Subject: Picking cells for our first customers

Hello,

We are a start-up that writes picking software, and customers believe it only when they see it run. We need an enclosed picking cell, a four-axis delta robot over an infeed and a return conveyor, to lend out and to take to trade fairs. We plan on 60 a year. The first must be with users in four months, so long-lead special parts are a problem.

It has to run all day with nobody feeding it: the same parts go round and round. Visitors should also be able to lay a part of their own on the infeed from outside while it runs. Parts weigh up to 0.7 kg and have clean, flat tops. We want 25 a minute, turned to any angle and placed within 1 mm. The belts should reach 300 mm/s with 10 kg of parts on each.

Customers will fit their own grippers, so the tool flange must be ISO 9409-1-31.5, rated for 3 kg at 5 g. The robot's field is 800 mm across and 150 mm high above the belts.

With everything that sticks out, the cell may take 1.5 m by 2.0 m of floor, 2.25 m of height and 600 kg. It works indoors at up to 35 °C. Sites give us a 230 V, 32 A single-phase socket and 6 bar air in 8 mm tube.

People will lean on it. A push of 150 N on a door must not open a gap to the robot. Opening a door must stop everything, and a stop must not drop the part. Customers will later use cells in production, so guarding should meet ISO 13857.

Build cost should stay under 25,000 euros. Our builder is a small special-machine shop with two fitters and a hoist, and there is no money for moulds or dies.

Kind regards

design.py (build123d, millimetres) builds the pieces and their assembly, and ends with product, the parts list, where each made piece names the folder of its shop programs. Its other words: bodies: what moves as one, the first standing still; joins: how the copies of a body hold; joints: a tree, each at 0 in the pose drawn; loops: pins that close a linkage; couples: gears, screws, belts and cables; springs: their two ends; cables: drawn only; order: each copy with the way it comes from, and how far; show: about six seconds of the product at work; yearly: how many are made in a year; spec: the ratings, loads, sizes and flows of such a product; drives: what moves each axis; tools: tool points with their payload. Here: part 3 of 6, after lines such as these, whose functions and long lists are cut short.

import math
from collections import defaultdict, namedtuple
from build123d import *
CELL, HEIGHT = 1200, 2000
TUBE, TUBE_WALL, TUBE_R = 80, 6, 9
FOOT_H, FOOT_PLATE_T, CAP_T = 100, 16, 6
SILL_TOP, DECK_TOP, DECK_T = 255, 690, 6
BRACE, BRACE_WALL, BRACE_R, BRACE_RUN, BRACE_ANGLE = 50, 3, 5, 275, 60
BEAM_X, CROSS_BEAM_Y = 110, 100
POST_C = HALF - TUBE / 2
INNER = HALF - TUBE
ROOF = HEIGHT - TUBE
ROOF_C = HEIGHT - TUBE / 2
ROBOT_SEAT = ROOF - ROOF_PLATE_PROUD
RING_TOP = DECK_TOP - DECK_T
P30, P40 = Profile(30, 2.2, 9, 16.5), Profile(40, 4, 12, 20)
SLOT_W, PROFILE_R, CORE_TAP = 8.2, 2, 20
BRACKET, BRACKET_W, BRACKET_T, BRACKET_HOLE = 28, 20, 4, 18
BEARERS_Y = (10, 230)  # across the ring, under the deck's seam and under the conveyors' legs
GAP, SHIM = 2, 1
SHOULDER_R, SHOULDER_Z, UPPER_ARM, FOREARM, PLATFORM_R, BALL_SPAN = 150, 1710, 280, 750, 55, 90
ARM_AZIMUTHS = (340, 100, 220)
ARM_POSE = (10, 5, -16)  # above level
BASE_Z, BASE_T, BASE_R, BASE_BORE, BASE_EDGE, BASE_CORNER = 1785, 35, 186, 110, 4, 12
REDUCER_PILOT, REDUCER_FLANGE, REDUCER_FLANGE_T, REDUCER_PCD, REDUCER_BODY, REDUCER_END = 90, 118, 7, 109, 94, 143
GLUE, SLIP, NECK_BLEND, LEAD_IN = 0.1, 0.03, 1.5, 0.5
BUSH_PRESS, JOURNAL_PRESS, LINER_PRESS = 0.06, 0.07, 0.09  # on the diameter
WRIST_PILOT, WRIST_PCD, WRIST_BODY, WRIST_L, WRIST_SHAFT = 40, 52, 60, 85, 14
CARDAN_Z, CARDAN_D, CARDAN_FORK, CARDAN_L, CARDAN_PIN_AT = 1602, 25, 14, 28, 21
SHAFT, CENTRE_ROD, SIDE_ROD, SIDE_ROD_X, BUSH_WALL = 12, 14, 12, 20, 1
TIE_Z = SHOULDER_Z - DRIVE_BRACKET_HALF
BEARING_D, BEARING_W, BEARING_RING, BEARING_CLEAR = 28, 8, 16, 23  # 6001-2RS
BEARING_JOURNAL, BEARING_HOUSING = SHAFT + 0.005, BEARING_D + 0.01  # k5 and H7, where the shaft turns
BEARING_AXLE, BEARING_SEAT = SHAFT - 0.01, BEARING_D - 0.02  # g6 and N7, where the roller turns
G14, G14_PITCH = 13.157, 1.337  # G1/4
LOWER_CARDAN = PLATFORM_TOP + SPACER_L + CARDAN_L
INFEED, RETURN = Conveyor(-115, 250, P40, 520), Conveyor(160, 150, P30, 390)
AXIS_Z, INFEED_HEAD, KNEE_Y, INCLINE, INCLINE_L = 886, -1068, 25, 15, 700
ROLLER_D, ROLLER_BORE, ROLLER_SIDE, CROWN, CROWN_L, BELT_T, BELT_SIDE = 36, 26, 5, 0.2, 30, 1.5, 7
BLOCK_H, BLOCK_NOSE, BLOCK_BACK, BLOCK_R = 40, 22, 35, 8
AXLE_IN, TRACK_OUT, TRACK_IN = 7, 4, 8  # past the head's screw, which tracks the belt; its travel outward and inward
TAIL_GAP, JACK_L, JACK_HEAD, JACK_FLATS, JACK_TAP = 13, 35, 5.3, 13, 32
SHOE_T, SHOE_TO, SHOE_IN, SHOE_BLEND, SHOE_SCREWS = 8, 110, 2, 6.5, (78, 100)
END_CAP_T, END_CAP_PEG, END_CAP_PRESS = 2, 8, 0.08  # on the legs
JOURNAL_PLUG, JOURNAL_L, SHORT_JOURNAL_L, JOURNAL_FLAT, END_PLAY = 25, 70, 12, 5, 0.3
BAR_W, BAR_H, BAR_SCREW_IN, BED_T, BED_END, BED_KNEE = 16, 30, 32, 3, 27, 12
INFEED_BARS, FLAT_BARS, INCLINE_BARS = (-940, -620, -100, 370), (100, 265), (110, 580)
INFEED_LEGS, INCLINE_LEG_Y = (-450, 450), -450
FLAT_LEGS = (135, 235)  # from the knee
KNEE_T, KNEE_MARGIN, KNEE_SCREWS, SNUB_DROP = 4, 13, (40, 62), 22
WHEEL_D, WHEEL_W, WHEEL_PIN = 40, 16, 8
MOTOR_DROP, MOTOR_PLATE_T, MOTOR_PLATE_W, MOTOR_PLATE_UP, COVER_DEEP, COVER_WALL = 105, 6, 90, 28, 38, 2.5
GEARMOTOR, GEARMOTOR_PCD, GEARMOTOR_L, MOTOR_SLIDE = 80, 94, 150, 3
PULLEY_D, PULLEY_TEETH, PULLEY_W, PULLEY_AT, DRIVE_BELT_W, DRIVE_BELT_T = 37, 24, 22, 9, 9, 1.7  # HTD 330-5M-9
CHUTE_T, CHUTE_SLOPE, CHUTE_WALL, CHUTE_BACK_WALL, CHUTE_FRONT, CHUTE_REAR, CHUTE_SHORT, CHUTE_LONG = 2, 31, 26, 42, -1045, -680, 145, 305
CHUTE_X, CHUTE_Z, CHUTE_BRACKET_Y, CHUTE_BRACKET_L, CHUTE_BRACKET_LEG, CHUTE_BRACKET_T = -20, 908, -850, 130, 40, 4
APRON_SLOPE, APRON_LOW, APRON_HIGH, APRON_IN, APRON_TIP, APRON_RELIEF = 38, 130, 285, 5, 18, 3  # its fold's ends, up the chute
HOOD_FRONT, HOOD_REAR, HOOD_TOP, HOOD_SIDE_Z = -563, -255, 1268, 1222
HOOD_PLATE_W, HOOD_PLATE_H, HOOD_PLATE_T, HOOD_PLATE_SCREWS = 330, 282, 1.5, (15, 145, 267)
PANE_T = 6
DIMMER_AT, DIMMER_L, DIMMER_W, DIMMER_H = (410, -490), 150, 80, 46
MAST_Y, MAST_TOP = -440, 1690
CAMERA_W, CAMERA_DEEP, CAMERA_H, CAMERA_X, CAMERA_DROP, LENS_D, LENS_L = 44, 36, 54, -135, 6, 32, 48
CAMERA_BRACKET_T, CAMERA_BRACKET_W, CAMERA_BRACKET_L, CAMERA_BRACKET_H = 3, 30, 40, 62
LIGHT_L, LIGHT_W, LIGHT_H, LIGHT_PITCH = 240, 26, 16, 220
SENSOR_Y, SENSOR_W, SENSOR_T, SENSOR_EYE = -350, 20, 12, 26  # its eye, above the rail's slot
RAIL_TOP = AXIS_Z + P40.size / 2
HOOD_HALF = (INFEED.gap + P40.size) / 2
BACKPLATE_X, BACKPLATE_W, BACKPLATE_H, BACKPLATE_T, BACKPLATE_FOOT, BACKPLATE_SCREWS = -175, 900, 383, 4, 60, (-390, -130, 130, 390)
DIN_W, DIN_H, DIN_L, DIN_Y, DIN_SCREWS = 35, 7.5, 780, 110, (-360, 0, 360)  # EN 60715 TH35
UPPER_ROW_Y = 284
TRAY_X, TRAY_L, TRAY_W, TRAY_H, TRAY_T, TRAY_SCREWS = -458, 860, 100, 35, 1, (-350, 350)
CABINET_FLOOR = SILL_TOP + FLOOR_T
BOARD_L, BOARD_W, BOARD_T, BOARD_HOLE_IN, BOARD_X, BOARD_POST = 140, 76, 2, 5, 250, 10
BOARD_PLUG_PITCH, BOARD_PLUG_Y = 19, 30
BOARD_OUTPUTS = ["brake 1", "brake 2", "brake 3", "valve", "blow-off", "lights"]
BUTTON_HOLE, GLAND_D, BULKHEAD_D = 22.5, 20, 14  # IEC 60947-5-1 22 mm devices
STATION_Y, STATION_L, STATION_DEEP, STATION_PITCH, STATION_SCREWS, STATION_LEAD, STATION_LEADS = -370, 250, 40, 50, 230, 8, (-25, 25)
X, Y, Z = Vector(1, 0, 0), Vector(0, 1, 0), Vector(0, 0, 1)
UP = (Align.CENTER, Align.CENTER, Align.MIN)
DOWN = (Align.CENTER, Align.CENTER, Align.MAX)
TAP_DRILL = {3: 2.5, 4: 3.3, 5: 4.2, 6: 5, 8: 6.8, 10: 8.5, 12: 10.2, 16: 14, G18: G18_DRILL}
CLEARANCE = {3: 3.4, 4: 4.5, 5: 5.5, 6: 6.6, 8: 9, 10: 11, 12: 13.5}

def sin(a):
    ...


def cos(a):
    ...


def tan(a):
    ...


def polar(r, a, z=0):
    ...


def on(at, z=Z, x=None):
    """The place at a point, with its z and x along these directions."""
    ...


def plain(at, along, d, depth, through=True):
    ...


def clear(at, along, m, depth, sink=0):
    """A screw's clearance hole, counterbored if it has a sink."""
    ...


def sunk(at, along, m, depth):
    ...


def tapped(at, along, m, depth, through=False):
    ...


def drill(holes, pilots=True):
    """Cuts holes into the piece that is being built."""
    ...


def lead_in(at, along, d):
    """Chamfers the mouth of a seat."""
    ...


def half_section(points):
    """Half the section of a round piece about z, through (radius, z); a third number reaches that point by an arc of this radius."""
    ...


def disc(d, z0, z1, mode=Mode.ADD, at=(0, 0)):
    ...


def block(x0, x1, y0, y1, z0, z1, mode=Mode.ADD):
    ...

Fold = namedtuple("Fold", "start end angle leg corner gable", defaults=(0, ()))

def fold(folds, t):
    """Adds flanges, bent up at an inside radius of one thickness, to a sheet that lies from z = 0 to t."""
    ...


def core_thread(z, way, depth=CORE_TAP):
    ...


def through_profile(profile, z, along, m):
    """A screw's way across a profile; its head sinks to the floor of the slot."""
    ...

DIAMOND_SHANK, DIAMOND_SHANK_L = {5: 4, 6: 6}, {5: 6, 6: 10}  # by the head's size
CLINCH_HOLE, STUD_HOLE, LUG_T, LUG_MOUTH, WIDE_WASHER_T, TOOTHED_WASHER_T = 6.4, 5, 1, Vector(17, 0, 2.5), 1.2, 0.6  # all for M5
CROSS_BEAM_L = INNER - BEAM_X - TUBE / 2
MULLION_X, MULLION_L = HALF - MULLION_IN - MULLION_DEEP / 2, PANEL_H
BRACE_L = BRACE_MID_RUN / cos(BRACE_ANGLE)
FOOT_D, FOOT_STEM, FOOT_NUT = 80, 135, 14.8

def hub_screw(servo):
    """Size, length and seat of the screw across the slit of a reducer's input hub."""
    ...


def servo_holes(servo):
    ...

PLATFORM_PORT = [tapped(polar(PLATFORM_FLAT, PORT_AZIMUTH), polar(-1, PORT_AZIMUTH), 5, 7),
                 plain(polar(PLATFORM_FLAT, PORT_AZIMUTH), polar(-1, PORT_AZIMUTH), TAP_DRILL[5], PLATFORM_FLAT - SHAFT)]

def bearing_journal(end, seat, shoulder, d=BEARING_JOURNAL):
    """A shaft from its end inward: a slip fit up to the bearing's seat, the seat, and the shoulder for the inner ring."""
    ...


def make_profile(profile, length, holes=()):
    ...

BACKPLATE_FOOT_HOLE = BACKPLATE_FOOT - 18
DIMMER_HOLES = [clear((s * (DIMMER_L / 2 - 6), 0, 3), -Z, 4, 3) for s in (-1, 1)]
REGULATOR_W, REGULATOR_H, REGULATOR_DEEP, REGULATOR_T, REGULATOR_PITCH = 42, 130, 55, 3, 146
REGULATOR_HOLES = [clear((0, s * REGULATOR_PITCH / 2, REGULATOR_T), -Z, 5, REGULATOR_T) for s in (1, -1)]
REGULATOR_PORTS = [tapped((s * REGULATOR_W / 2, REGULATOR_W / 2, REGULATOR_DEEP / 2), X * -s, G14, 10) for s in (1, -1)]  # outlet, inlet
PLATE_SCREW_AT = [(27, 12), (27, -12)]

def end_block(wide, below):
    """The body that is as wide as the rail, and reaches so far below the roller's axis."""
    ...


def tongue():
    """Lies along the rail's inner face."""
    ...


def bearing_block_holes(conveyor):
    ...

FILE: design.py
def shoe_holes(conveyor, hand=1):
    half = conveyor.profile.size / 2
    return [clear((half, y, -hand * (half + SHOE_T)), Z * hand, 6, SHOE_T) for y in SHOE_SCREWS]


def make_bearing_block(conveyor, hand):
    """Its tongue only guides it; its shoe clamps it. hand 1 is for the left rail, and hand -1 is its mirror."""
    wide, half = conveyor.profile.size, conveyor.profile.size / 2
    with BuildPart() as housing:
        end_block(wide, half + SHOE_T)
        tongue()
        with BuildSketch(Plane.YZ) as shoe:
            Polygon((0, 0), (0, -half - SHOE_T), (SHOE_TO, -half - SHOE_T), (SHOE_TO, -half), (BLOCK_BACK, -half), (BLOCK_BACK, 0), align=None)
            fillet(shoe.vertices().sort_by_distance((BLOCK_BACK, -half))[0], SHOE_BLEND)
        extrude(amount=wide - SHOE_IN)
        drill([plain((0, 0, 0), X, BEARING_HOUSING, BEARING_W), plain((0, 0, 0), X, BEARING_CLEAR, BEARING_W + 1), *bearing_block_holes(conveyor), *shoe_holes(conveyor)])
        lead_in((0, 0, 0), X, BEARING_HOUSING)
        if hand < 0:
            mirror(about=Plane.XY, mode=Mode.REPLACE)
    return housing.part


def make_infeed_bearing_block():
    return make_bearing_block(INFEED, 1)


def make_right_infeed_bearing_block():
    return make_bearing_block(INFEED, -1)


def make_return_bearing_block():
    return make_bearing_block(RETURN, 1)


def make_right_return_bearing_block():
    return make_bearing_block(RETURN, -1)


def roller_half(conveyor):
    return conveyor.gap / 2 - ROLLER_SIDE


def roller_end(conveyor, deep):
    """The crown, and then the seat for a bearing or a journal."""
    half, r, seat = roller_half(conveyor), ROLLER_D / 2, BEARING_SEAT / 2
    return [(r, half - CROWN_L), (r - CROWN, half), (seat + LEAD_IN, half), (seat, half - LEAD_IN), (seat, half - deep), (ROLLER_BORE / 2, half - deep)]


def make_roller(conveyor, deep):
    end = roller_end(conveyor, deep)
    with BuildPart() as roller:
        revolve(half_section(end + [(x, -z) for x, z in end[::-1]]))
    return roller.part


def make_infeed_roller():
    return make_roller(INFEED, BEARING_W)


def make_return_roller():
    return make_roller(RETURN, BEARING_W)


def make_infeed_drive_roller():
    return make_roller(INFEED, JOURNAL_PLUG)


def make_return_drive_roller():
    return make_roller(RETURN, JOURNAL_PLUG)


def axle_half(conveyor):
    return (conveyor.gap + conveyor.profile.size) / 2 + AXLE_IN


def axle_holes(conveyor):
    return [tapped((0, -SHAFT / 2, s * (axle_half(conveyor) - AXLE_IN)), Y, 6, SHAFT, True) for s in (1, -1)]


def axle_end(conveyor, half):
    return bearing_journal(half, roller_half(conveyor) - 1, roller_half(conveyor) - BEARING_W, BEARING_AXLE)


def make_axle(conveyor, half, holes):
    end = [(0, half), *axle_end(conveyor, half)]
    with BuildPart() as axle:
        revolve(half_section(end + [(x, -z) for x, z in end[::-1]]))
        drill(holes)
    return axle.part


SNUB_HALF = RETURN.gap / 2 - KNEE_T
SNUB_HOLES = [tapped((0, 0, s * SNUB_HALF), Z * -s, 6, 14) for s in (1, -1)]


def make_infeed_axle():
    return make_axle(INFEED, axle_half(INFEED), axle_holes(INFEED))


def make_return_axle():
    return make_axle(RETURN, axle_half(RETURN), axle_holes(RETURN))


def make_snub_axle():
    return make_axle(RETURN, SNUB_HALF, SNUB_HOLES)


JOURNAL_FOOT, JOURNAL_FLAT_FROM = -ROLLER_SIDE - JOURNAL_PLUG, 48
JOURNAL_SEAT = (BEARING_SEAT + JOURNAL_PRESS) / 2
JOURNAL_PLUG_WALL = [(JOURNAL_SEAT - LEAD_IN, JOURNAL_FOOT), (JOURNAL_SEAT, JOURNAL_FOOT + LEAD_IN)]


def journal_wall(length):
    return [*bearing_journal(length, BEARING_W, -END_PLAY), (BEARING_RING / 2, -ROLLER_SIDE), (JOURNAL_SEAT, -ROLLER_SIDE)]


def make_journal(length):
    """Pressed into a drive roller's end; z = 0 is the bearing's inner face."""
    with BuildPart() as journal:
        revolve(half_section([(0, JOURNAL_FOOT), *JOURNAL_PLUG_WALL, *journal_wall(length)[::-1], (0, length)]))
        if length > JOURNAL_FLAT_FROM:
            block(JOURNAL_FLAT, SHAFT, -SHAFT, SHAFT, JOURNAL_FLAT_FROM, length, Mode.SUBTRACT)
    return journal.part


def make_drive_journal():
    return make_journal(JOURNAL_L)


def make_short_journal():
    return make_journal(SHORT_JOURNAL_L)


# Rails lie along z; their outer face is +x.
KNEE_GAP = 2
INFEED_RAIL_FROM = INFEED_HEAD + BLOCK_BACK
INFEED_RAIL_L = INFEED.tail - BLOCK_BACK - TAIL_GAP - INFEED_RAIL_FROM
FLAT_L = RETURN.tail - KNEE_Y
INFEED_RAIL_HOLES = [through_profile(P40, y - INFEED_RAIL_FROM, -X, 6) for y in INFEED_BARS]
INCLINE_RAIL_HOLES = [through_profile(P30, y - KNEE_GAP, -X, 6) for y in INCLINE_BARS]
FLAT_RAIL_L, INCLINE_RAIL_L = (length - BLOCK_BACK - KNEE_GAP for length in (FLAT_L - TAIL_GAP, INCLINE_L))


def jack_thread(length):
    return core_thread(length, -Z, JACK_TAP)


def flat_rail_holes(hand):
    return [through_profile(P30, y - KNEE_GAP, -X, 6) for y in FLAT_BARS], [through_profile(P30, y - KNEE_GAP, Y * hand, 8) for y in FLAT_LEGS], [jack_thread(FLAT_RAIL_L)]


def make_infeed_rail():
    return make_profile(P40, INFEED_RAIL_L, [*INFEED_RAIL_HOLES, jack_thread(INFEED_RAIL_L)])


def make_incline_rail():
    return make_profile(P30, INCLINE_RAIL_L, INCLINE_RAIL_HOLES)


def make_right_flat_rail():
    return make_profile(P30, FLAT_RAIL_L, sum(flat_rail_holes(1), []))


def make_left_flat_rail():
    return make_profile(P30, FLAT_RAIL_L, sum(flat_rail_holes(-1), []))


INFEED_LEG_L, FLAT_LEG_L = RAIL_TOP - DECK_TOP, AXIS_Z - P30.size / 2 - DECK_TOP
INCLINE_LEG_HOLE = AXIS_Z + (KNEE_Y - INCLINE_LEG_Y) * tan(INCLINE) - DECK_TOP
INCLINE_LEG_L = round(INCLINE_LEG_HOLE) + P30.size / 2
INFEED_LEG_HOLES = [through_profile(P30, AXIS_Z - DECK_TOP, -X, 6), core_thread(0, Z)]
INCLINE_LEG_HOLES = [through_profile(P30, INCLINE_LEG_HOLE, -X, 6), core_thread(0, Z)]


def end_threads(length):
    return [core_thread(0, Z), core_thread(length, -Z)]


def make_infeed_leg():
    return make_profile(P30, INFEED_LEG_L, INFEED_LEG_HOLES)


def make_incline_leg():
    return make_profile(P30, INCLINE_LEG_L, INCLINE_LEG_HOLES)


def make_end_cap():
    """Its peg is pressed into the profile's core."""
    with BuildPart() as cap:
        with BuildSketch():
            RectangleRounded(P30.size, P30.size, PROFILE_R)
        extrude(amount=END_CAP_T)
        chamfer(cap.edges().group_by(Axis.Z)[-1], LEAD_IN)
        disc(TAP_DRILL[8] + END_CAP_PRESS, -END_CAP_PEG, 0)
        chamfer(cap.edges().sort_by(Axis.Z)[0], LEAD_IN)
    return cap.part


def make_flat_leg():
    return make_profile(P30, FLAT_LEG_L, end_threads(FLAT_LEG_L))


def bar_holes(conveyor):
    half = conveyor.gap / 2
    return [h for s in (1, -1) for h in (tapped((s * half, 0, 0), X * -s, 6, 17), tapped((s * (half - BAR_SCREW_IN), 0, BAR_H / 2), -Z, 4, 10))]


def make_cross_bar(conveyor):
    with BuildPart() as bar:
        Box(conveyor.gap, BAR_W, BAR_H)
        drill(bar_holes(conveyor))
    return bar.part


def make_infeed_bar():
    return make_cross_bar(INFEED)


def make_return_bar():
    return make_cross_bar(RETURN)


def bed_holes(conveyor, bars):
    return [sunk((s * (conveyor.gap / 2 - BAR_SCREW_IN), y, BED_T), -Z, 4, BED_T) for y in bars for s in (1, -1)]


def make_bed(conveyor, start, end, bars):
    with BuildPart() as bed:
        with BuildSketch():
            with Locations((0, (start + end) / 2)):
                RectangleRounded(conveyor.gap - 2 * BELT_SIDE, end - start, 3)
        extrude(amount=BED_T)
        drill(bed_holes(conveyor, bars))
    return bed.part


def make_infeed_bed():
    return make_bed(INFEED, INFEED_HEAD + BED_END, INFEED.tail - BED_END, INFEED_BARS)


def make_flat_bed():
    return make_bed(RETURN, BED_KNEE, FLAT_L - BED_END, FLAT_BARS)


def make_incline_bed():
    return make_bed(RETURN, BED_KNEE, INCLINE_L - BED_END, INCLINE_BARS)


# At the knee, seen from the side: x runs back along the level rails, y is up.
UP_INCLINE, KNEE_MIDDLE = polar(1, 180 - INCLINE), polar(1, 90 - INCLINE / 2)
WHEEL_AT = KNEE_MIDDLE * ((ROLLER_D / 2 + BELT_T + WHEEL_D / 2) / cos(INCLINE / 2))
SNUB_AT = KNEE_MIDDLE * -SNUB_DROP
KNEE_RAIL_POINTS = [way * at for way in (X, UP_INCLINE) for at in KNEE_SCREWS]
KNEE_HOLES = [*[clear(p + Z * KNEE_T, -Z, 6, KNEE_T) for p in (*KNEE_RAIL_POINTS, SNUB_AT)], tapped(WHEEL_AT + Z * KNEE_T, -Z, 6, KNEE_T, True)]


def make_knee_plate():
    with BuildPart() as plate:
        with BuildSketch():
            Polygon(X * KNEE_SCREWS[-1], WHEEL_AT, UP_INCLINE * KNEE_SCREWS[-1], SNUB_AT, align=None)
            offset(amount=KNEE_MARGIN)
        extrude(amount=KNEE_T)
        drill(KNEE_HOLES)
    return plate.part


def make_hold_down_wheel():
    with BuildPart() as wheel:
        Cylinder(WHEEL_D / 2, WHEEL_W, align=UP)
        chamfer(wheel.edges().filter_by(GeomType.CIRCLE), 1)
        disc(WHEEL_PIN + 0.1, 0, WHEEL_W, Mode.SUBTRACT)
    return wheel.part


def make_shoulder_screw():
    with BuildPart() as screw:
        disc(6, -9, 0)
        disc(WHEEL_PIN, 0, WHEEL_W + 0.25)
        disc(13, WHEEL_W + 0.25, WHEEL_W + 5.75)
        with BuildSketch(Plane.XY.offset(WHEEL_W + 5.75)):
            RegularPolygon(2, 6, major_radius=False)
        extrude(amount=-3.5, mode=Mode.SUBTRACT)
    return screw.part


def belt_loop(wheels, grow):
    """The face inside a belt that runs anticlockwise round (centre, radius); a wheel of negative radius presses on its back."""
    wheels = [(centre, r + grow) for centre, r in wheels]
    runs = []
    for (a, ra), (b, rb) in zip(wheels, wheels[1:] + wheels[:1]):
        out = polar(1, math.degrees(math.atan2((b - a).Y, (b - a).X) - math.acos((ra - rb) / (b - a).length)))
        runs.append((a + out * ra, b + out * rb))
    with BuildSketch() as loop:
        with BuildLine():
            for (start, end), (onward, _) in zip(runs, runs[1:] + runs[:1]):
                Line(start, end)
                TangentArc(end, onward, tangent=end - start)
        make_face()
    return loop.sketch


def make_belt(wheels, t, wide):
    with BuildPart() as belt:
        extrude(belt_loop(wheels, t), amount=wide / 2, both=True)
        extrude(belt_loop(wheels, 0), amount=wide / 2, both=True, mode=Mode.SUBTRACT)
    return belt.part


def make_infeed_belt():
    return make_belt([(X * y, ROLLER_D / 2) for y in (INFEED_HEAD, INFEED.tail)], BELT_T, INFEED.gap - 2 * BELT_SIDE)


def make_return_belt():
    r = ROLLER_D / 2
    return make_belt([(X * FLAT_L, r), (WHEEL_AT, -WHEEL_D / 2 - BELT_T), (UP_INCLINE * INCLINE_L, r), (SNUB_AT, r)], BELT_T, RETURN.gap - 2 * BELT_SIDE)


def make_drive_belt():
    return make_belt([(Vector(), PULLEY_D / 2), (Y * -MOTOR_DROP, PULLEY_D / 2)], DRIVE_BELT_T, DRIVE_BELT_W)


# The belt drive: z runs outward from the bearing block's face, y is up, x along the rail.
MOTOR_PLATE_H = MOTOR_PLATE_UP + MOTOR_DROP + MOTOR_PLATE_W / 2
COVER_SCREWS = [(s * (MOTOR_PLATE_W / 2 - 7), -MOTOR_DROP / 2 + 8) for s in (1, -1)]
MOTOR_BOLTS = [polar(GEARMOTOR_PCD / 2, a) for a in range(45, 360, 90)]
PLATE_BLOCK_HOLES = [clear((x, y, MOTOR_PLATE_T), -Z, 6, MOTOR_PLATE_T) for x, y in PLATE_SCREW_AT]
PLATE_MOTOR_HOLES = [clear(p + Vector(0, -MOTOR_DROP, MOTOR_PLATE_T), -Z, 6, MOTOR_PLATE_T) for p in MOTOR_BOLTS]
MOTOR_PLATE_HOLES = [
    *PLATE_BLOCK_HOLES, *[tapped((x, y, MOTOR_PLATE_T), -Z, 4, MOTOR_PLATE_T, True) for x, y in COVER_SCREWS],
    *[plain((0, y, MOTOR_PLATE_T), -Z, SHAFT + 4 + play, MOTOR_PLATE_T) for y, play in ((0, 0), (-MOTOR_DROP, 2 * MOTOR_SLIDE))]]
COVER_HOLES = [clear((x, y, COVER_DEEP), -Z, 4, COVER_DEEP, 4) for x, y in COVER_SCREWS]


def motor_plate_outline(inset=0):
    with BuildSketch() as outline:
        with Locations((0, MOTOR_PLATE_UP - MOTOR_PLATE_H / 2)):
            RectangleRounded(MOTOR_PLATE_W - 2 * inset, MOTOR_PLATE_H - 2 * inset, 10 - inset)
    return outline.sketch


def make_motor_plate():
    """The motor slides in its slots to tension the toothed belt."""
    with BuildPart() as plate:
        with BuildSketch():
            add(motor_plate_outline())
            with Locations(*[(h.at.X, h.at.Y) for h in PLATE_MOTOR_HOLES]):
                SlotCenterToCenter(2 * MOTOR_SLIDE, CLEARANCE[6], rotation=90, mode=Mode.SUBTRACT)
        extrude(amount=MOTOR_PLATE_T)
        drill(MOTOR_PLATE_HOLES)
    return plate.part


def make_belt_cover():
    with BuildPart() as cover:
        extrude(motor_plate_outline(), amount=COVER_DEEP)
        fillet(cover.edges().group_by(Axis.Z)[-1], 3)
        extrude(motor_plate_outline(COVER_WALL), amount=COVER_DEEP - COVER_WALL, mode=Mode.SUBTRACT)
        for at in COVER_SCREWS:
            disc(12, 0, COVER_DEEP - 1, at=at)
        drill(COVER_HOLES)
    return cover.part


GEARMOTOR_THREADS = [tapped(p, -Z, 6, 14) for p in MOTOR_BOLTS]
GEARMOTOR_SOCKET = Vector(0, -GEARMOTOR / 2 - 8, 30 - GEARMOTOR_L)


def make_gearmotor_case():
    with BuildPart() as case:
        with BuildSketch():
            RectangleRounded(GEARMOTOR, GEARMOTOR, 6)
        extrude(amount=-60)
        disc(GEARMOTOR - 2, -GEARMOTOR_L, -60)
        fillet(case.edges().sort_by(Axis.Z)[0], 5)
        with Locations(GEARMOTOR_SOCKET + Y * 8):
            Box(24, 16, 24)
        disc(SHAFT + 0.1, -30, 0, Mode.SUBTRACT)
        drill(GEARMOTOR_THREADS, False)
    return case.part


def make_gearmotor_shaft():
    with BuildPart() as shaft:
        disc(SHAFT, -29.9, PULLEY_AT + PULLEY_W)
        block(JOURNAL_FLAT, SHAFT, -SHAFT, SHAFT, PULLEY_AT + 4, 2 * PULLEY_W, Mode.SUBTRACT)
    return shaft.part


HUB_SET_D, PULLEY_FACE = 26, 11
PULLEY_THREAD = tapped((HUB_SET_D / 2, 0, PULLEY_W - 4.5), -X, 4, (HUB_SET_D - SHAFT) / 2 + 0.5, True)


def make_pulley():
    with BuildPart() as pulley:
        with BuildSketch():
            Circle(PULLEY_D / 2)
            with PolarLocations(PULLEY_D / 2 - 0.6, PULLEY_TEETH):
                Circle(1.5, mode=Mode.SUBTRACT)
        extrude(amount=PULLEY_FACE + 1)
        disc(PULLEY_D + 5, 0, 1)
        disc(PULLEY_D + 5, PULLEY_FACE + 1, PULLEY_FACE + 2)
        disc(HUB_SET_D, 0, PULLEY_W)
        disc(SHAFT, 0, PULLEY_W, Mode.SUBTRACT)
        drill([PULLEY_THREAD])
    return pulley.part


ENCODER_D, ENCODER_L = 40, 20

ENCODER_HOLES = [clear((x, y, 1), -Z, 6, 1) for x, y in PLATE_SCREW_AT]
ENCODER_THREAD = tapped((HUB_SET_D / 2, 0, ENCODER_L + 5), -X, 4, PULLEY_THREAD.depth, True)


def make_encoder_case():
    with BuildPart() as case:
        block(0, BLOCK_BACK, -BLOCK_H / 2, BLOCK_H / 2, 0, 1)
        disc(ENCODER_D, 0, ENCODER_L)
        disc(16.1, 0, ENCODER_L, Mode.SUBTRACT)
        drill(ENCODER_HOLES)
    return case.part


def make_encoder_hub():
    with BuildPart() as hub:
        disc(16, 0.5, ENCODER_L + 1)
        disc(HUB_SET_D, ENCODER_L + 0.5, ENCODER_L + 9.5)
        disc(SHAFT, 0, 2 * ENCODER_L, Mode.SUBTRACT)
        drill([ENCODER_THREAD])
    return hub.part


CHUTE_W = CHUTE_REAR - CHUTE_FRONT
# The apron is a flange that rises to the return belt's nose, so that parts slide off it and don't drop.
APRON_BEND = math.degrees(math.acos(cos(CHUTE_SLOPE) * cos(APRON_SLOPE)))
APRON_SKEW = math.degrees(math.atan(tan(CHUTE_SLOPE) / sin(APRON_SLOPE)))  # between its fold and its level top edge
APRON_TOP = (APRON_HIGH, CHUTE_W - APRON_IN)
APRON_FOOT = (APRON_LOW, APRON_TOP[1] - (APRON_HIGH - APRON_LOW) * sin(CHUTE_SLOPE) / tan(APRON_SLOPE))
APRON_PEAK = (math.dist(APRON_TOP, APRON_FOOT) / tan(APRON_SKEW) - APRON_TIP) * sin(APRON_SKEW) * cos(APRON_SKEW)
APRON_SLIT = Vector(APRON_FOOT) + (Vector(APRON_FOOT) - Vector(APRON_TOP)).normalized() * APRON_RELIEF
CHUTE_FLOOR = [(0, 0), (CHUTE_SHORT, 0), (CHUTE_SHORT, 6), (CHUTE_LONG, CHUTE_W), APRON_TOP, (APRON_SLIT.X, APRON_SLIT.Y), (APRON_SLIT.X - 6, APRON_SLIT.Y + 9), (APRON_SLIT.X - 6, CHUTE_W), (0, CHUTE_W)]
CHUTE_FOLDS = [
    Fold(APRON_TOP, APRON_FOOT, APRON_BEND, CHUTE_T, gable=[(0, APRON_TIP), (APRON_PEAK, APRON_TIP + APRON_PEAK * tan(APRON_SKEW))]),
    Fold(*CHUTE_FLOOR[:2], 90, CHUTE_WALL - 2 * CHUTE_T, 12), Fold(*CHUTE_FLOOR[2:4], 90, CHUTE_BACK_WALL - 2 * CHUTE_T, 30)]


def make_chute():
    """x runs up the slope from the edge over the infeed belt."""
    with BuildPart() as chute:
        with BuildSketch():
            Polygon(*CHUTE_FLOOR, align=None)
        extrude(amount=CHUTE_T)
        fold(CHUTE_FOLDS, CHUTE_T)
    return chute.part


INFEED_RIGHT = INFEED.x + INFEED.gap / 2 + P40.size
CHUTE_BRACKET_TOP = CHUTE_Z + (INFEED_RIGHT - CHUTE_X) * tan(CHUTE_SLOPE) - AXIS_Z - 2 * CHUTE_BRACKET_T * tan(45 - CHUTE_SLOPE / 2)
CHUTE_BRACKET_FOLDS = [Fold((CHUTE_BRACKET_L / 2, CHUTE_BRACKET_TOP), (-CHUTE_BRACKET_L / 2, CHUTE_BRACKET_TOP), 90 - CHUTE_SLOPE, CHUTE_BRACKET_LEG, 4)]
CHUTE_BRACKET_HOLES = [clear((s * (CHUTE_BRACKET_L / 2 - 15), 0, CHUTE_BRACKET_T), -Z, 5, CHUTE_BRACKET_T) for s in (1, -1)]


def make_chute_bracket():
    with BuildPart() as bracket:
        with BuildSketch() as outline:
            with Locations((0, CHUTE_BRACKET_TOP)):
                Rectangle(CHUTE_BRACKET_L, CHUTE_BRACKET_TOP + 16, align=(Align.CENTER, Align.MAX))
            fillet(outline.vertices().group_by(Axis.Y)[0], 4)
        extrude(amount=CHUTE_BRACKET_T)
        fold(CHUTE_BRACKET_FOLDS, CHUTE_BRACKET_T)
        drill(CHUTE_BRACKET_HOLES)
    return bracket.part


# ================================================================ vision hood and mast
HOOD_POST_L, HOOD_CROSS_L, HOOD_SIDE_L = HOOD_TOP - RAIL_TOP, 2 * HOOD_HALF - P30.size, HOOD_REAR - HOOD_FRONT - P30.size
MAST_FOOT = HOOD_SIDE_Z + P30.size / 2
MAST_L, MAST_BAR_L = MAST_TOP - P30.size - MAST_FOOT, 2 * HOOD_HALF + P30.size
HOOD_SIDE_HOLES = [through_profile(P30, MAST_Y - HOOD_FRONT - P30.size / 2, -Y, 8), *end_threads(HOOD_SIDE_L)]
MAST_BAR_HOLES = [through_profile(P30, z, -Y, 8) for z in (P30.size / 2, MAST_BAR_L - P30.size / 2)]


def hood_post_holes(hand):
    """The outer faces are +x and, for hand 1, +y."""
    return [through_profile(P30, HOOD_POST_L - P30.size / 2, -X, 8), through_profile(P30, HOOD_SIDE_Z - RAIL_TOP, Y * -hand, 8)]


def make_hood_post_a():
    return make_profile(P30, HOOD_POST_L, hood_post_holes(1))


def make_hood_post_b():
    return make_profile(P30, HOOD_POST_L, hood_post_holes(-1))


def make_hood_cross_rail():
    return make_profile(P30, HOOD_CROSS_L, end_threads(HOOD_CROSS_L))


def make_hood_side_rail():
    return make_profile(P30, HOOD_SIDE_L, HOOD_SIDE_HOLES)


def make_mast():
    return make_profile(P30, MAST_L, end_threads(MAST_L))


def make_mast_bar():
    return make_profile(P30, MAST_BAR_L, MAST_BAR_HOLES)


HOOD_PLATE_POST_HOLES = [clear((s * HOOD_HALF, -down, HOOD_PLATE_T), -Z, 5, HOOD_PLATE_T) for s in (1, -1) for down in HOOD_PLATE_SCREWS]
HOOD_PLATE_HOLES = [*HOOD_PLATE_POST_HOLES, clear((0, -P30.size / 2, HOOD_PLATE_T), -Z, 5, HOOD_PLATE_T)]


def make_hood_plate():
    with BuildPart() as plate:
        with BuildSketch():
            RectangleRounded(HOOD_PLATE_W, HOOD_PLATE_H, 2, align=(Align.CENTER, Align.MAX))
        extrude(amount=HOOD_PLATE_T)
        drill(HOOD_PLATE_HOLES)
    return plate.part


PANE_H = HOOD_SIDE_Z - P30.size / 2 + P30.floor - RAIL_TOP + P40.floor


def make_hood_pane():
    """Lies in the slots of two rails and two posts; a notch clears the mast's screw, and a hole the sensor's beam."""
    middle = (HOOD_FRONT + HOOD_REAR) / 2
    with BuildPart() as pane:
        with BuildSketch():
            RectangleRounded(HOOD_SIDE_L + 2 * (P30.floor - 0.5), PANE_H - SHIM, 1, align=(Align.CENTER, Align.MIN))
            with Locations((MAST_Y - middle, PANE_H)):
                RectangleRounded(20, 2 * P30.floor, 3, mode=Mode.SUBTRACT)
            with Locations((SENSOR_Y - middle, SENSOR_EYE - P40.size / 2 + P40.floor)):
                Circle(5, mode=Mode.SUBTRACT)
        extrude(amount=PANE_T)
    return pane.part


SENSOR_HOLES = [clear((0, 0, SENSOR_T), -Z, 5, SENSOR_T)]


def make_trigger_sensor():
    with BuildPart() as sensor:
        block(-SENSOR_W / 2, SENSOR_W / 2, -12, SENSOR_EYE + 6, 0, SENSOR_T)
        fillet(sensor.edges().filter_by(Axis.Z), 3)
        disc(8, -1, 0, at=(0, SENSOR_EYE))
        drill(SENSOR_HOLES)
    return sensor.part


CAMERA_EDGE = 2 * CAMERA_BRACKET_T
CAMERA_FOLDS = [Fold((CAMERA_EDGE, CAMERA_BRACKET_W / 2), (CAMERA_EDGE, -CAMERA_BRACKET_W / 2), 90, CAMERA_BRACKET_H - CAMERA_EDGE, 4)]
CAMERA_SCREWS = (24, 48)
CAMERA_BRACKET_HOLES = [clear((CAMERA_BRACKET_L - 12, 0, CAMERA_BRACKET_T), -Z, 5, CAMERA_BRACKET_T), *[clear((CAMERA_BRACKET_T, 0, z), -X, 4, CAMERA_BRACKET_T) for z in CAMERA_SCREWS]]
CAMERA_THREADS = [tapped((0, 0, z), -X, 4, 8) for z in CAMERA_SCREWS]


def make_camera_bracket():
    """Hangs under the mast's bar: z points down."""
    with BuildPart() as bracket:
        with BuildSketch() as outline:
            with Locations((CAMERA_EDGE, 0)):
                Rectangle(CAMERA_BRACKET_L - CAMERA_EDGE, CAMERA_BRACKET_W, align=(Align.MIN, Align.CENTER))
            fillet(outline.vertices().group_by(Axis.X)[-1], 4)
        extrude(amount=CAMERA_BRACKET_T)
        fold(CAMERA_FOLDS, CAMERA_BRACKET_T)
        drill(CAMERA_BRACKET_HOLES)
    return bracket.part


CAMERA_FACE, C_MOUNT = CAMERA_DROP + CAMERA_H, 25.4


def make_camera():
    with BuildPart() as camera:
        block(-CAMERA_W, 0, -CAMERA_DEEP / 2, CAMERA_DEEP / 2, CAMERA_DROP, CAMERA_FACE)
        fillet(camera.edges().filter_by(Axis.Z), 3)
        drill([*CAMERA_THREADS, plain((-CAMERA_W / 2, 0, CAMERA_FACE), -Z, C_MOUNT, 6)], False)
    return camera.part


def make_lens():
    r = LENS_D / 2
    with BuildPart() as lens:
        revolve(half_section([(0, -4), (C_MOUNT / 2, -4), (C_MOUNT / 2, 0), (r - 1, 0), (r - 1, 8), (r, 8), (r, 20), (r - 1, 20), (r - 1, 28), (r, 28), (r, LENS_L), (r - 2, LENS_L), (r - 4, LENS_L - 5), (0, LENS_L - 5)]))
    return lens.part


LIGHT_HOLES = [clear((s * LIGHT_PITCH / 2, 0, 4), -Z, 5, 4) for s in (1, -1)]


def make_light_bar():
    with BuildPart() as light:
        Box(LIGHT_L, LIGHT_W, 4, align=UP)
        Box(LIGHT_PITCH - 20, LIGHT_W, LIGHT_H, align=UP)
        fillet(light.edges().filter_by(Axis.X).group_by(Axis.Z)[-1], 6)
        drill(LIGHT_HOLES)
    return light.part


def make_dimmer():
    with BuildPart() as dimmer:
        Box(DIMMER_L - 24, DIMMER_W, DIMMER_H, align=UP)
        fillet(dimmer.edges().group_by(Axis.Z)[-1], 3)
        Box(DIMMER_L, DIMMER_W - 20, 3, align=UP)
        drill(DIMMER_HOLES)
    return dimmer.part


# ================================================================ electrics, on a backplate whose face is z = 0
Device = namedtuple("Device", "w h deep xs")
FLANGED = {
    "Arm drive": Device(55, 160, 170, (-400, -325, -250)), "Wrist drive": Device(40, 160, 150, (-180,)), "Braking resistor": Device(40, 140, 20, (-115,)),
    "Controller": Device(190, 150, 75, (40,))}
CLIPPED = {
    "Breaker": Device(36, 84, 70, (-355,)), "Mains filter": Device(52, 100, 80, (-290,)), "Contactor": Device(45, 80, 92, (-220, -160)),
    "Mains terminals": Device(74, 56, 46, (-80,)), "Power supply": Device(86, 126, 128, (30,)), "Control terminals": Device(74, 56, 46, (135,)),
    "Safety relay": Device(90, 100, 114, (225,)), "Belt driver": Device(36, 110, 100, (300, 350))}
TAB, TAB_W, TAB_T, EARTH_AT = 14, 24, 3, (-425, DIN_Y)


def tab_holes(device):
    return [clear((0, s * (device.h + TAB) / 2, TAB_T), -Z, 4, TAB_T) for s in (1, -1)]


BOARD_HOLES = [plain((sx * (BOARD_L / 2 - BOARD_HOLE_IN), sy * (BOARD_W / 2 - BOARD_HOLE_IN), BOARD_T), -Z, 3.2, BOARD_T) for sx in (1, -1) for sy in (1, -1)]
BOARD_FIRST = -(len(BOARD_OUTPUTS) - 1) / 2 * BOARD_PLUG_PITCH
BOARD_PLUGS = {
    **{name: (BOARD_FIRST + k * BOARD_PLUG_PITCH, -BOARD_PLUG_Y) for k, name in enumerate(BOARD_OUTPUTS)},
    **{name: (x, BOARD_PLUG_Y) for name, x in (("brake supply", BOARD_FIRST), ("brake release", BOARD_FIRST + BOARD_PLUG_PITCH), ("controller", 0), ("24 V", -BOARD_FIRST))}}
BACKPLATE_EDGE = 2 * BACKPLATE_T
BACKPLATE_FOLDS = [Fold((-BACKPLATE_W / 2, BACKPLATE_EDGE), (BACKPLATE_W / 2, BACKPLATE_EDGE), 90, BACKPLATE_FOOT - BACKPLATE_EDGE, 5)]
BACKPLATE_FOOT_HOLES = [clear((x, BACKPLATE_T, BACKPLATE_FOOT_HOLE), -Y, 5, BACKPLATE_T) for x in BACKPLATE_SCREWS]
BACKPLATE_THREADS = [
    *[tapped((-x, UPPER_ROW_Y + h.at.Y, 0), Z, 4, BACKPLATE_T, True) for device in FLANGED.values() for x in device.xs for h in tab_holes(device)],
    *[tapped((-x, DIN_Y, 0), Z, 4, BACKPLATE_T, True) for x in DIN_SCREWS],
    *[tapped((-BOARD_X - h.at.X, UPPER_ROW_Y + h.at.Y, 0), Z, 3, BACKPLATE_T, True) for h in BOARD_HOLES],
    *[tapped((y, RING_TOP - P40.size - BRACKET_HOLE - CABINET_FLOOR, 0), Z, 6, BACKPLATE_T, True) for y in BEARERS_Y]]
BACKPLATE_STUD_HOLE = plain((-EARTH_AT[0], EARTH_AT[1], BACKPLATE_T), -Z, STUD_HOLE, BACKPLATE_T)


def make_backplate():
    """Seen from behind: its foot points toward +z, away from the devices."""
    with BuildPart() as plate:
        with BuildSketch() as outline:
            with Locations((0, BACKPLATE_EDGE)):
                Rectangle(BACKPLATE_W, BACKPLATE_H - BACKPLATE_EDGE, align=(Align.CENTER, Align.MIN))
            fillet(outline.vertices().group_by(Axis.Y)[-1], 5)
        extrude(amount=BACKPLATE_T)
        fold(BACKPLATE_FOLDS, BACKPLATE_T)
        drill([*BACKPLATE_FOOT_HOLES, *BACKPLATE_THREADS, BACKPLATE_STUD_HOLE])
    return plate.part


SOCKET_H = 8


def make_flanged(name):
    """A case with two screw tabs, cooling ribs down one side, and a row of sockets on its front."""
    w, h, deep, _ = device = FLANGED[name]
    with BuildPart() as case:
        Box(w, h, deep, align=UP)
        Box(TAB_W, h + 2 * TAB, TAB_T, align=UP)
        with Locations((w / 2, 0, deep / 2)):
            with Locations(*[(0, 0, k * 12) for k in range(-int(deep / 30), int(deep / 30) + 1)]):
                Box(16, h, 6, mode=Mode.SUBTRACT)
        with Locations((0, 0, deep)):
            with GridLocations(1, h / 5, 1, 5):
                Box(0.6 * w, h / 8, SOCKET_H, align=UP)
        drill(tab_holes(device))
    return case.part


def make_filter_regulator():
    w, h, deep = REGULATOR_W, REGULATOR_H, REGULATOR_DEEP
    with BuildPart() as regulator:
        Box(w, REGULATOR_PITCH + TAB, REGULATOR_T, align=UP)
        block(-w / 2, w / 2, 0, w, 0, deep)
        with Locations(on((0, -h / 2, deep - w / 2), Y)):
            Cylinder(w / 2 - 4, h, align=UP)
        disc(36, deep, deep + SOCKET_H, at=(0, w / 2))
        drill([*REGULATOR_HOLES, *REGULATOR_PORTS], False)
    return regulator.part


TUBE_FITTING_L = 20


def make_tube_fitting():
    """Straight push-in fitting, G1/4 to 8 mm tube, which leaves along +z."""
    with BuildPart() as fitting:
        with BuildSketch():
            RegularPolygon(8, 6, major_radius=False)
        extrude(amount=6)
        disc(G14, -8, 0)
        disc(14, 0, TUBE_FITTING_L)
        drill([plain((0, 0, -8), Z, 6, 8 + TUBE_FITTING_L), plain((0, 0, TUBE_FITTING_L), -Z, 8, 14)])
    return fitting.part


TRAY_HOLES = [clear((0, y, TRAY_T), -Z, 5, TRAY_T) for y in TRAY_SCREWS]


def make_cable_tray():
    with BuildPart() as tray:
        Box(TRAY_W, TRAY_L, TRAY_H, align=UP)
        block(TRAY_T - TRAY_W / 2, TRAY_W / 2 - TRAY_T, -TRAY_L, TRAY_L, TRAY_T, TRAY_H, Mode.SUBTRACT)
        drill(TRAY_HOLES)
    return tray.part


DIN_HOLES = [clear((x, 0, 1), -Z, 4, 1) for x in DIN_SCREWS]


def make_din_rail():
    with BuildPart() as rail:
        block(-DIN_L / 2, DIN_L / 2, -DIN_W / 2, DIN_W / 2, DIN_H - 1, DIN_H)
        block(-DIN_L / 2, DIN_L / 2, -13.5, 13.5, 0, DIN_H)
        block(-DIN_L / 2, DIN_L / 2, -12.5, 12.5, 1, DIN_H, Mode.SUBTRACT)
        drill(DIN_HOLES)
    return rail.part


def make_clipped(name):
    """A case with terminal ledges above and below, and two barbs that snap behind the rail."""
    w, h, deep, _ = CLIPPED[name]
    with BuildPart() as case:
        block(-w / 2, w / 2, -h / 2, h / 2, DIN_H, deep - 14)
        block(-w / 2, w / 2, 14 - h / 2, h / 2 - 14, DIN_H, deep)
        with BuildSketch(Plane.YZ):
            for s in (1, -1):
                barb = [(0.05, DIN_H), (0.05, DIN_H - 1), (-0.6, DIN_H - 1), (0.6, 2.5), (1.6, 2.5), (1.6, DIN_H)]
                Polygon(*[(s * (DIN_W / 2 + y), z) for y, z in barb][::s], align=None)
        extrude(amount=w / 4, both=True)
    return case.part


def make_interface_board():
    with BuildPart() as board:
        with BuildSketch():
            Rectangle(BOARD_L, BOARD_W)
        extrude(amount=BOARD_T)
        drill(BOARD_HOLES)
    return board.part


BOARD_POST_THREAD = tapped((0, 0, BOARD_POST), -Z, 3, 7)


def make_board_post():
    with BuildPart() as post:
        with BuildSketch():
            RegularPolygon(2.75, 6, major_radius=False)
        extrude(amount=BOARD_POST)
        disc(3, -6, 0)
        drill([BOARD_POST_THREAD], False)
    return post.part


# Panel devices: the head comes from outside (-z), and its contact block screws on from behind.
BARREL_L, CONTACT_L = 14, 48


def make_operator(head):
    with BuildPart() as operator:
        disc(22, 0, BARREL_L)
        if head == "isolator":
            Box(64, 64, 8, align=DOWN)
            disc(44, -14, -8)
            block(-6, 6, -24, 24, -30, -14)
        else:
            disc(29, -10, 0)
            disc(22, -18 if head == "mushroom" else -12, -10)
        if head == "key":
            block(-1.2, 1.2, -9, 9, -34, -12)
        if head == "mushroom":
            disc(40, -30, -18)
            fillet(operator.edges().sort_by(Axis.Z)[0], 8)
    return operator.part


def make_contact_block():
    with BuildPart() as contacts:
        disc(30, 0, BARREL_L + 2)
        block(-15, 15, -21, 21, BARREL_L + 2, CONTACT_L)
        disc(22, 0, BARREL_L + 1, Mode.SUBTRACT)
    return contacts.part


STATION_HEADS = ["Stop button", "Start button", "Mode key", "Brake release button"]
STATION_THREADS = [tapped(((k - 1.5) * STATION_PITCH, 0, STATION_DEEP), -Z, 22, BARREL_L + 1) for k in range(len(STATION_HEADS))]
STATION_HOLES = [clear((s * STATION_SCREWS / 2, 0, 4), -Z, 5, 4) for s in (1, -1)]


def make_control_station():
    """As wide as the profile that it lies on; its two leads leave from its back."""
    with BuildPart() as station:
        Box(STATION_SCREWS - 16, P40.size, STATION_DEEP, align=UP)
        fillet(station.edges().group_by(Axis.Z)[-1], 3)
        with BuildSketch():
            RectangleRounded(STATION_L, P40.size, 6)
        extrude(amount=STATION_HOLES[0].depth)
        drill(STATION_THREADS + STATION_HOLES, False)
    return station.part


SOCKET_BARREL = 24


def make_panel_socket():
    """Under its dust cap."""
    with BuildPart() as connector:
        disc(28, -4, 0)
        disc(24, -20, -4)
        chamfer(connector.edges().sort_by(Axis.Z)[0], 2)
        disc(GLAND_D, 0, 12)
        disc(16, 12, SOCKET_BARREL)
    return connector.part


PLUG_D, PLUG_L = 66, 140  # IEC 60309, 32 A


def make_mains_plug():
    with BuildPart() as plug:
        revolve(half_section([(0, 0), (15, 0), (19, 24), (PLUG_D / 2, 44), (PLUG_D / 2, 94), (28.5, 94), (28.5, PLUG_L), (25.5, PLUG_L), (25.5, 96), (0, 96)]))
        with Locations((0, 0, 96)):
            with PolarLocations(12.5, 3):
                Cylinder(3, 40, align=UP)
    return plug.part


def make_panel_fitting(d, bore):
    """Cable gland or bulkhead union."""
    with BuildPart() as fitting:
        with BuildSketch():
            RegularPolygon(0.6 * d, 6, major_radius=False)
        extrude(amount=-6)
        disc(1.1 * d, -1.2 * d, -6)
        disc(d, 0, 12)
        disc(bore, -2 * d, 12, Mode.SUBTRACT)
    return fitting.part


# ================================================================ where each copy goes, and in which order
PLACES, BODIES = defaultdict(list), defaultdict(list)
ORDER, JOINS, JOINTS, LOOPS, COUPLES, SPRINGS, DRIVES = ([] for _ in range(7))


def point(place, p):
    return (place * Pos(*Vector(p))).position


def way(place, v):
    return point(place, v) - place.position


def copy_of(piece, place, body="frame"):
    PLACES[piece].append(place)
    BODIES[body].append(f"{piece}-{len(PLACES[piece])}")
    return BODIES[body][-1]


def step(steps, names, source, travel):
    steps.append({"put": names, "from": source, "travel": travel} if steps else {"put": names})


def put(steps, piece, place, source=Z, travel=100, body="frame"):
    """One copy, which comes from that side of its own place."""
    step(steps, [copy_of(piece, place, body)], way(place, source), travel)
    return BODIES[body][-1]


def put_group(steps, name, inner, source, travel=0):
    """What is built aside comes from that side, or along a path of several moves."""
    steps.append({"group": name, "steps": inner})
    steps.append({"put": ["@" + name], **({"from": source, "travel": travel} if travel else {"path": source})})


def onward(steps, *moves):
    """The last step's way in begins these moves further out."""
    last = steps[-1]
    last["path"] = [last.pop("from").normalized() * last.pop("travel"), *moves]


def join(kind, first, *others):
    JOINS.extend([first, other, kind] for other in others)


def screws(steps, kind, m, length, place, holes, body="frame"):
    """A screw in each of these holes of the piece at that place. On the robot and the conveyors, screws and studs go in with thread locker;
    those that tension or track a belt go in dry."""
    for along in dict.fromkeys(tuple(h.along) for h in holes):
        names = [copy_of(f"{kind} screw M{m}x{length}", place * on(h.at + h.along * h.sink, -h.along), body) for h in holes if tuple(h.along) == along]
        step(steps, names, way(place, -Vector(along)), length + max(h.sink for h in holes) + 2)


def dowel(steps, d, length, place, at, along, holders, body="frame"):
    """A pin that starts at this point, and is pressed in along that way."""
    name = put(steps, f"Dowel {d}x{length}", place * on(at, along), -Z, length + 2, body)
    join("press", name, *holders)
    return name


def diamond_pin(steps, d, place, at, along, toward, holder, body="frame"):
    """Set in retaining compound up to its head; while that cures, a jig holds its lands square to the way toward the pilot or round dowel."""
    join("glue", put(steps, f"Diamond pin {d}", place * on(at, along, toward), -Z, DIAMOND_SHANK_L[d] + 2, body), holder)


def roll_pin(steps, length, place, z, holder, body):
    """A slotted spring pin, driven along y across a shaft."""
    join("press", put(steps, f"Roll pin {length}", place * on((0, -length / 2, z), Y), -Z, length + 2, body), holder)


def clinch_nuts(steps, sheet, place, holes):
    join("press", sheet, *[put(steps, "Clinch nut", place * on(h.at, -h.along), Z, 10) for h in holes])


LUGS = {}


def earth_stud(steps, name, sheet, seat, t, body="frame"):
    """A clinch stud through a sheet, with a ring terminal under its nut; the coat is masked there."""
    LUGS[name] = seat * Pos(0, 0, t)
    join("press", put(steps, "Earth stud", seat, -Z, 15, body), sheet)
    put(steps, "Earth lug", LUGS[name], Z, 15, body)
    put(steps, "Nut M5", LUGS[name] * Pos(0, 0, LUG_T), Z, 15, body)


def earth_screw(name, place, hole, toward):
    """A ring terminal under a screw of its own, on a toothed washer that bites into bare metal: seat and thread are masked for powder and for anodising."""
    seat = place * on(hole.at, -hole.along, toward)
    LUGS[name] = seat * Pos(0, 0, TOOTHED_WASHER_T)
    put(ORDER, "Toothed washer", seat, Z, 10)
    put(ORDER, "Earth lug", LUGS[name], Z, 10)
    put(ORDER, "Cap screw M5x8", LUGS[name] * Pos(0, 0, LUG_T), Z, 10)


def slot_nuts(steps, m, profile, place, holes, slot):
    """A hammer nut behind each of these holes, in a slot that runs along that direction."""
    for h in holes:
        seat = place * on(h.at + h.along * (h.depth + profile.lip), -h.along, slot.cross(-h.along))
        put(steps, f"Slot nut M{m}", seat, Z, 15)
        steps[-1]["turn"] = {"at": seat.position, "axis": way(seat, Z), "angle": 90}


def bearing(steps, place, source, travel, inner_body, outer_body):
    names = [copy_of("Bearing inner ring", place, inner_body), copy_of("Bearing outer ring", place, outer_body)]
    step(steps, names, way(place, source), travel)
    return names


def hinge(name, parent, body, at, axis, **more):
    JOINTS.append({"name": name, "type": "hinge", "on": parent, "moves": body, "at": at, "axis": axis, **more})


# ---------------------------------------------------------------- frame, MAG welded in a jig
SIDES = [Rot(0, 0, a) for a in (0, 90, 180, 270)]  # each turns the front face into front, right, rear, left
FRONT, RIGHT, REAR, LEFT = SIDES


def rail_place(side, z):
    return side * on((0, -POST_C, z), X, Y)


def fit_frame():
    def post(piece, side, x, source):
        place, steps = side * Pos(x, -POST_C), []
        name = put(steps, piece, place)
        join("weld", name, put(steps, "Foot plate", place * Pos(0, 0, FOOT_H), -Z, 20), put(steps, "Post cap", place * Pos(0, 0, HEIGHT - CAP_T), Z, 20))
        put_group(ORDER, name.lower(), steps, source, 50)
        return name

    ends = [put(ORDER, "End rail", rail_place(FRONT, ROOF_C))]
    beams = [put(ORDER, "Roof beam", side * on((0, -BEAM_X, ROOF_C), X, Y), Y) for side in (LEFT, RIGHT)]
    ends.append(put(ORDER, "End rail", rail_place(REAR, ROOF_C), Y))
    join("weld", put(ORDER, "Roof plate", Pos(0, 0, ROBOT_SEAT), -Z, 30), *beams)  # a fillet above, and the groove at the beams' corners below
    posts, side_rails = {}, []
    for k, s in enumerate((-1, 1)):
        join("weld", beams[k], *ends)
        cross = put(ORDER, "Cross beam", on((s * (INNER - CROSS_BEAM_L / 2), CROSS_BEAM_Y, ROOF_C), X, Y), Y)
        side_rails.append(put(ORDER, "Side rail", rail_place((LEFT, RIGHT)[k], ROOF_C), Y))
        join("weld", cross, beams[k], side_rails[k])
    for k, side in enumerate((FRONT, REAR)):
        posts[2 * k] = post("Post A", side, -POST_C, way(side, -Y))
        posts[2 * k + 1] = post("Post B", side, POST_C, way(side, -Y))
    for k, (side, rail) in enumerate(zip(SIDES, (ends[0], side_rails[1], ends[1], side_rails[0]))):
        pair = posts[k], posts[(k + 1) % 4]
        join("weld", rail, *pair)
        sill = put(ORDER, "Side sill" if k % 2 else "End sill", rail_place(side, SILL_TOP - TUBE / 2), -X)
        join("weld", sill, *pair)
        if k % 2:
            join("weld", put(ORDER, "Mullion", side * Pos(0, -MULLION_X, SILL_TOP), Z, 30), sill)
        for s, name in zip((-1, 1), pair):
            foot = (s * INNER, -POST_C, ROOF - BRACE_L * sin(BRACE_ANGLE))
            place = side * on(foot, (-s * cos(BRACE_ANGLE), 0, sin(BRACE_ANGLE)), (s * sin(BRACE_ANGLE), 0, cos(BRACE_ANGLE)))
            join("weld", put(ORDER, "Brace", place, -X, 60), name, rail)
    for side in SIDES:
        steps = []
        put(steps, "Levelling foot", side * Pos(POST_C, POST_C))
        put(steps, "Lock nut M16", side * Pos(POST_C, POST_C, FOOT_H - FOOT_NUT), Z, 60)
        put_group(ORDER, steps[0]["put"][0].lower(), steps, -Z, 50)


# ---------------------------------------------------------------- the delta's pose
SHOULDERS = [on(polar(SHOULDER_R, a, SHOULDER_Z), polar(1, a - 90), polar(1, a)) for a in ARM_AZIMUTHS]
ARMS = [shoulder * Rot(0, 0, lift) for shoulder, lift in zip(SHOULDERS, ARM_POSE)]


def platform_centre():
    """The point that lies a forearm's length from each elbow, less the platform's radius."""
    a, b, c = (point(arm, X * UPPER_ARM) - polar(PLATFORM_R, azimuth) for arm, azimuth in zip(ARMS, ARM_AZIMUTHS))
    u, v = b - a, c - a
    normal = u.cross(v)
    middle = (normal.cross(u) * v.length**2 + v.cross(normal) * u.length**2) / (2 * normal.length**2)
    return a + middle - normal.normalized() * math.sqrt(FOREARM**2 - middle.length**2)


TOOL_AT = platform_centre()
PLATFORM = on(TOOL_AT, Z, polar(1, ARM_AZIMUTHS[0]))
FITTING = PLATFORM * on(PLATFORM_PORT[0].at, -PLATFORM_PORT[0].along, Z)
BASE = on((0, 0, BASE_Z), Z, polar(1, ARM_AZIMUTHS[0]))
TIE = BASE * Pos(0, 0, TIE_Z - BASE_Z)
WRIST_MOTOR = TIE * Pos(0, 0, WRIST_L)
# The reducer's key hole looks down and the motor's sockets inward, so that a motor is changed on the robot.
KEY_DOWN, ARM_MOTORS = Rot(0, 0, 180), [shoulder * Pos(0, 0, REDUCER_END) * Rot(0, 0, 90) for shoulder in SHOULDERS]
UPPER_JOINT, LOWER_JOINT = Vector(0, 0, CARDAN_Z), TOOL_AT + Z * LOWER_CARDAN
SHAFT_UP = (UPPER_JOINT - LOWER_JOINT).normalized()
SHAFT_NOW = (UPPER_JOINT - LOWER_JOINT).length
LEVEL_PIN = Z.cross(SHAFT_UP).normalized()
SLANT_PIN = SHAFT_UP.cross(LEVEL_PIN)


def fit_servo(steps, name, servo, place, body, case):
    """The rotor and its clamp screw lie at the place, the rest at the case."""
    m, length, seat = hub_screw(servo)
    parts = ["stator", "rotor", "brake", "encoder"] if servo.brake else ["stator", "rotor", "encoder"]
    names = [copy_of(f"{name} {part}", *((place, body) if part == "rotor" else (case,))) for part in parts]
    step(steps, names, way(place, Z), servo.stub + 5)
    screws(steps, "Cap", *((6, 20) if servo.size > 60 else (5, 16)), case, servo_holes(servo))
    put(steps, f"Cap screw M{m}x{length}", place * on(seat, Y), Z, servo.size, body)
    return names[:2]
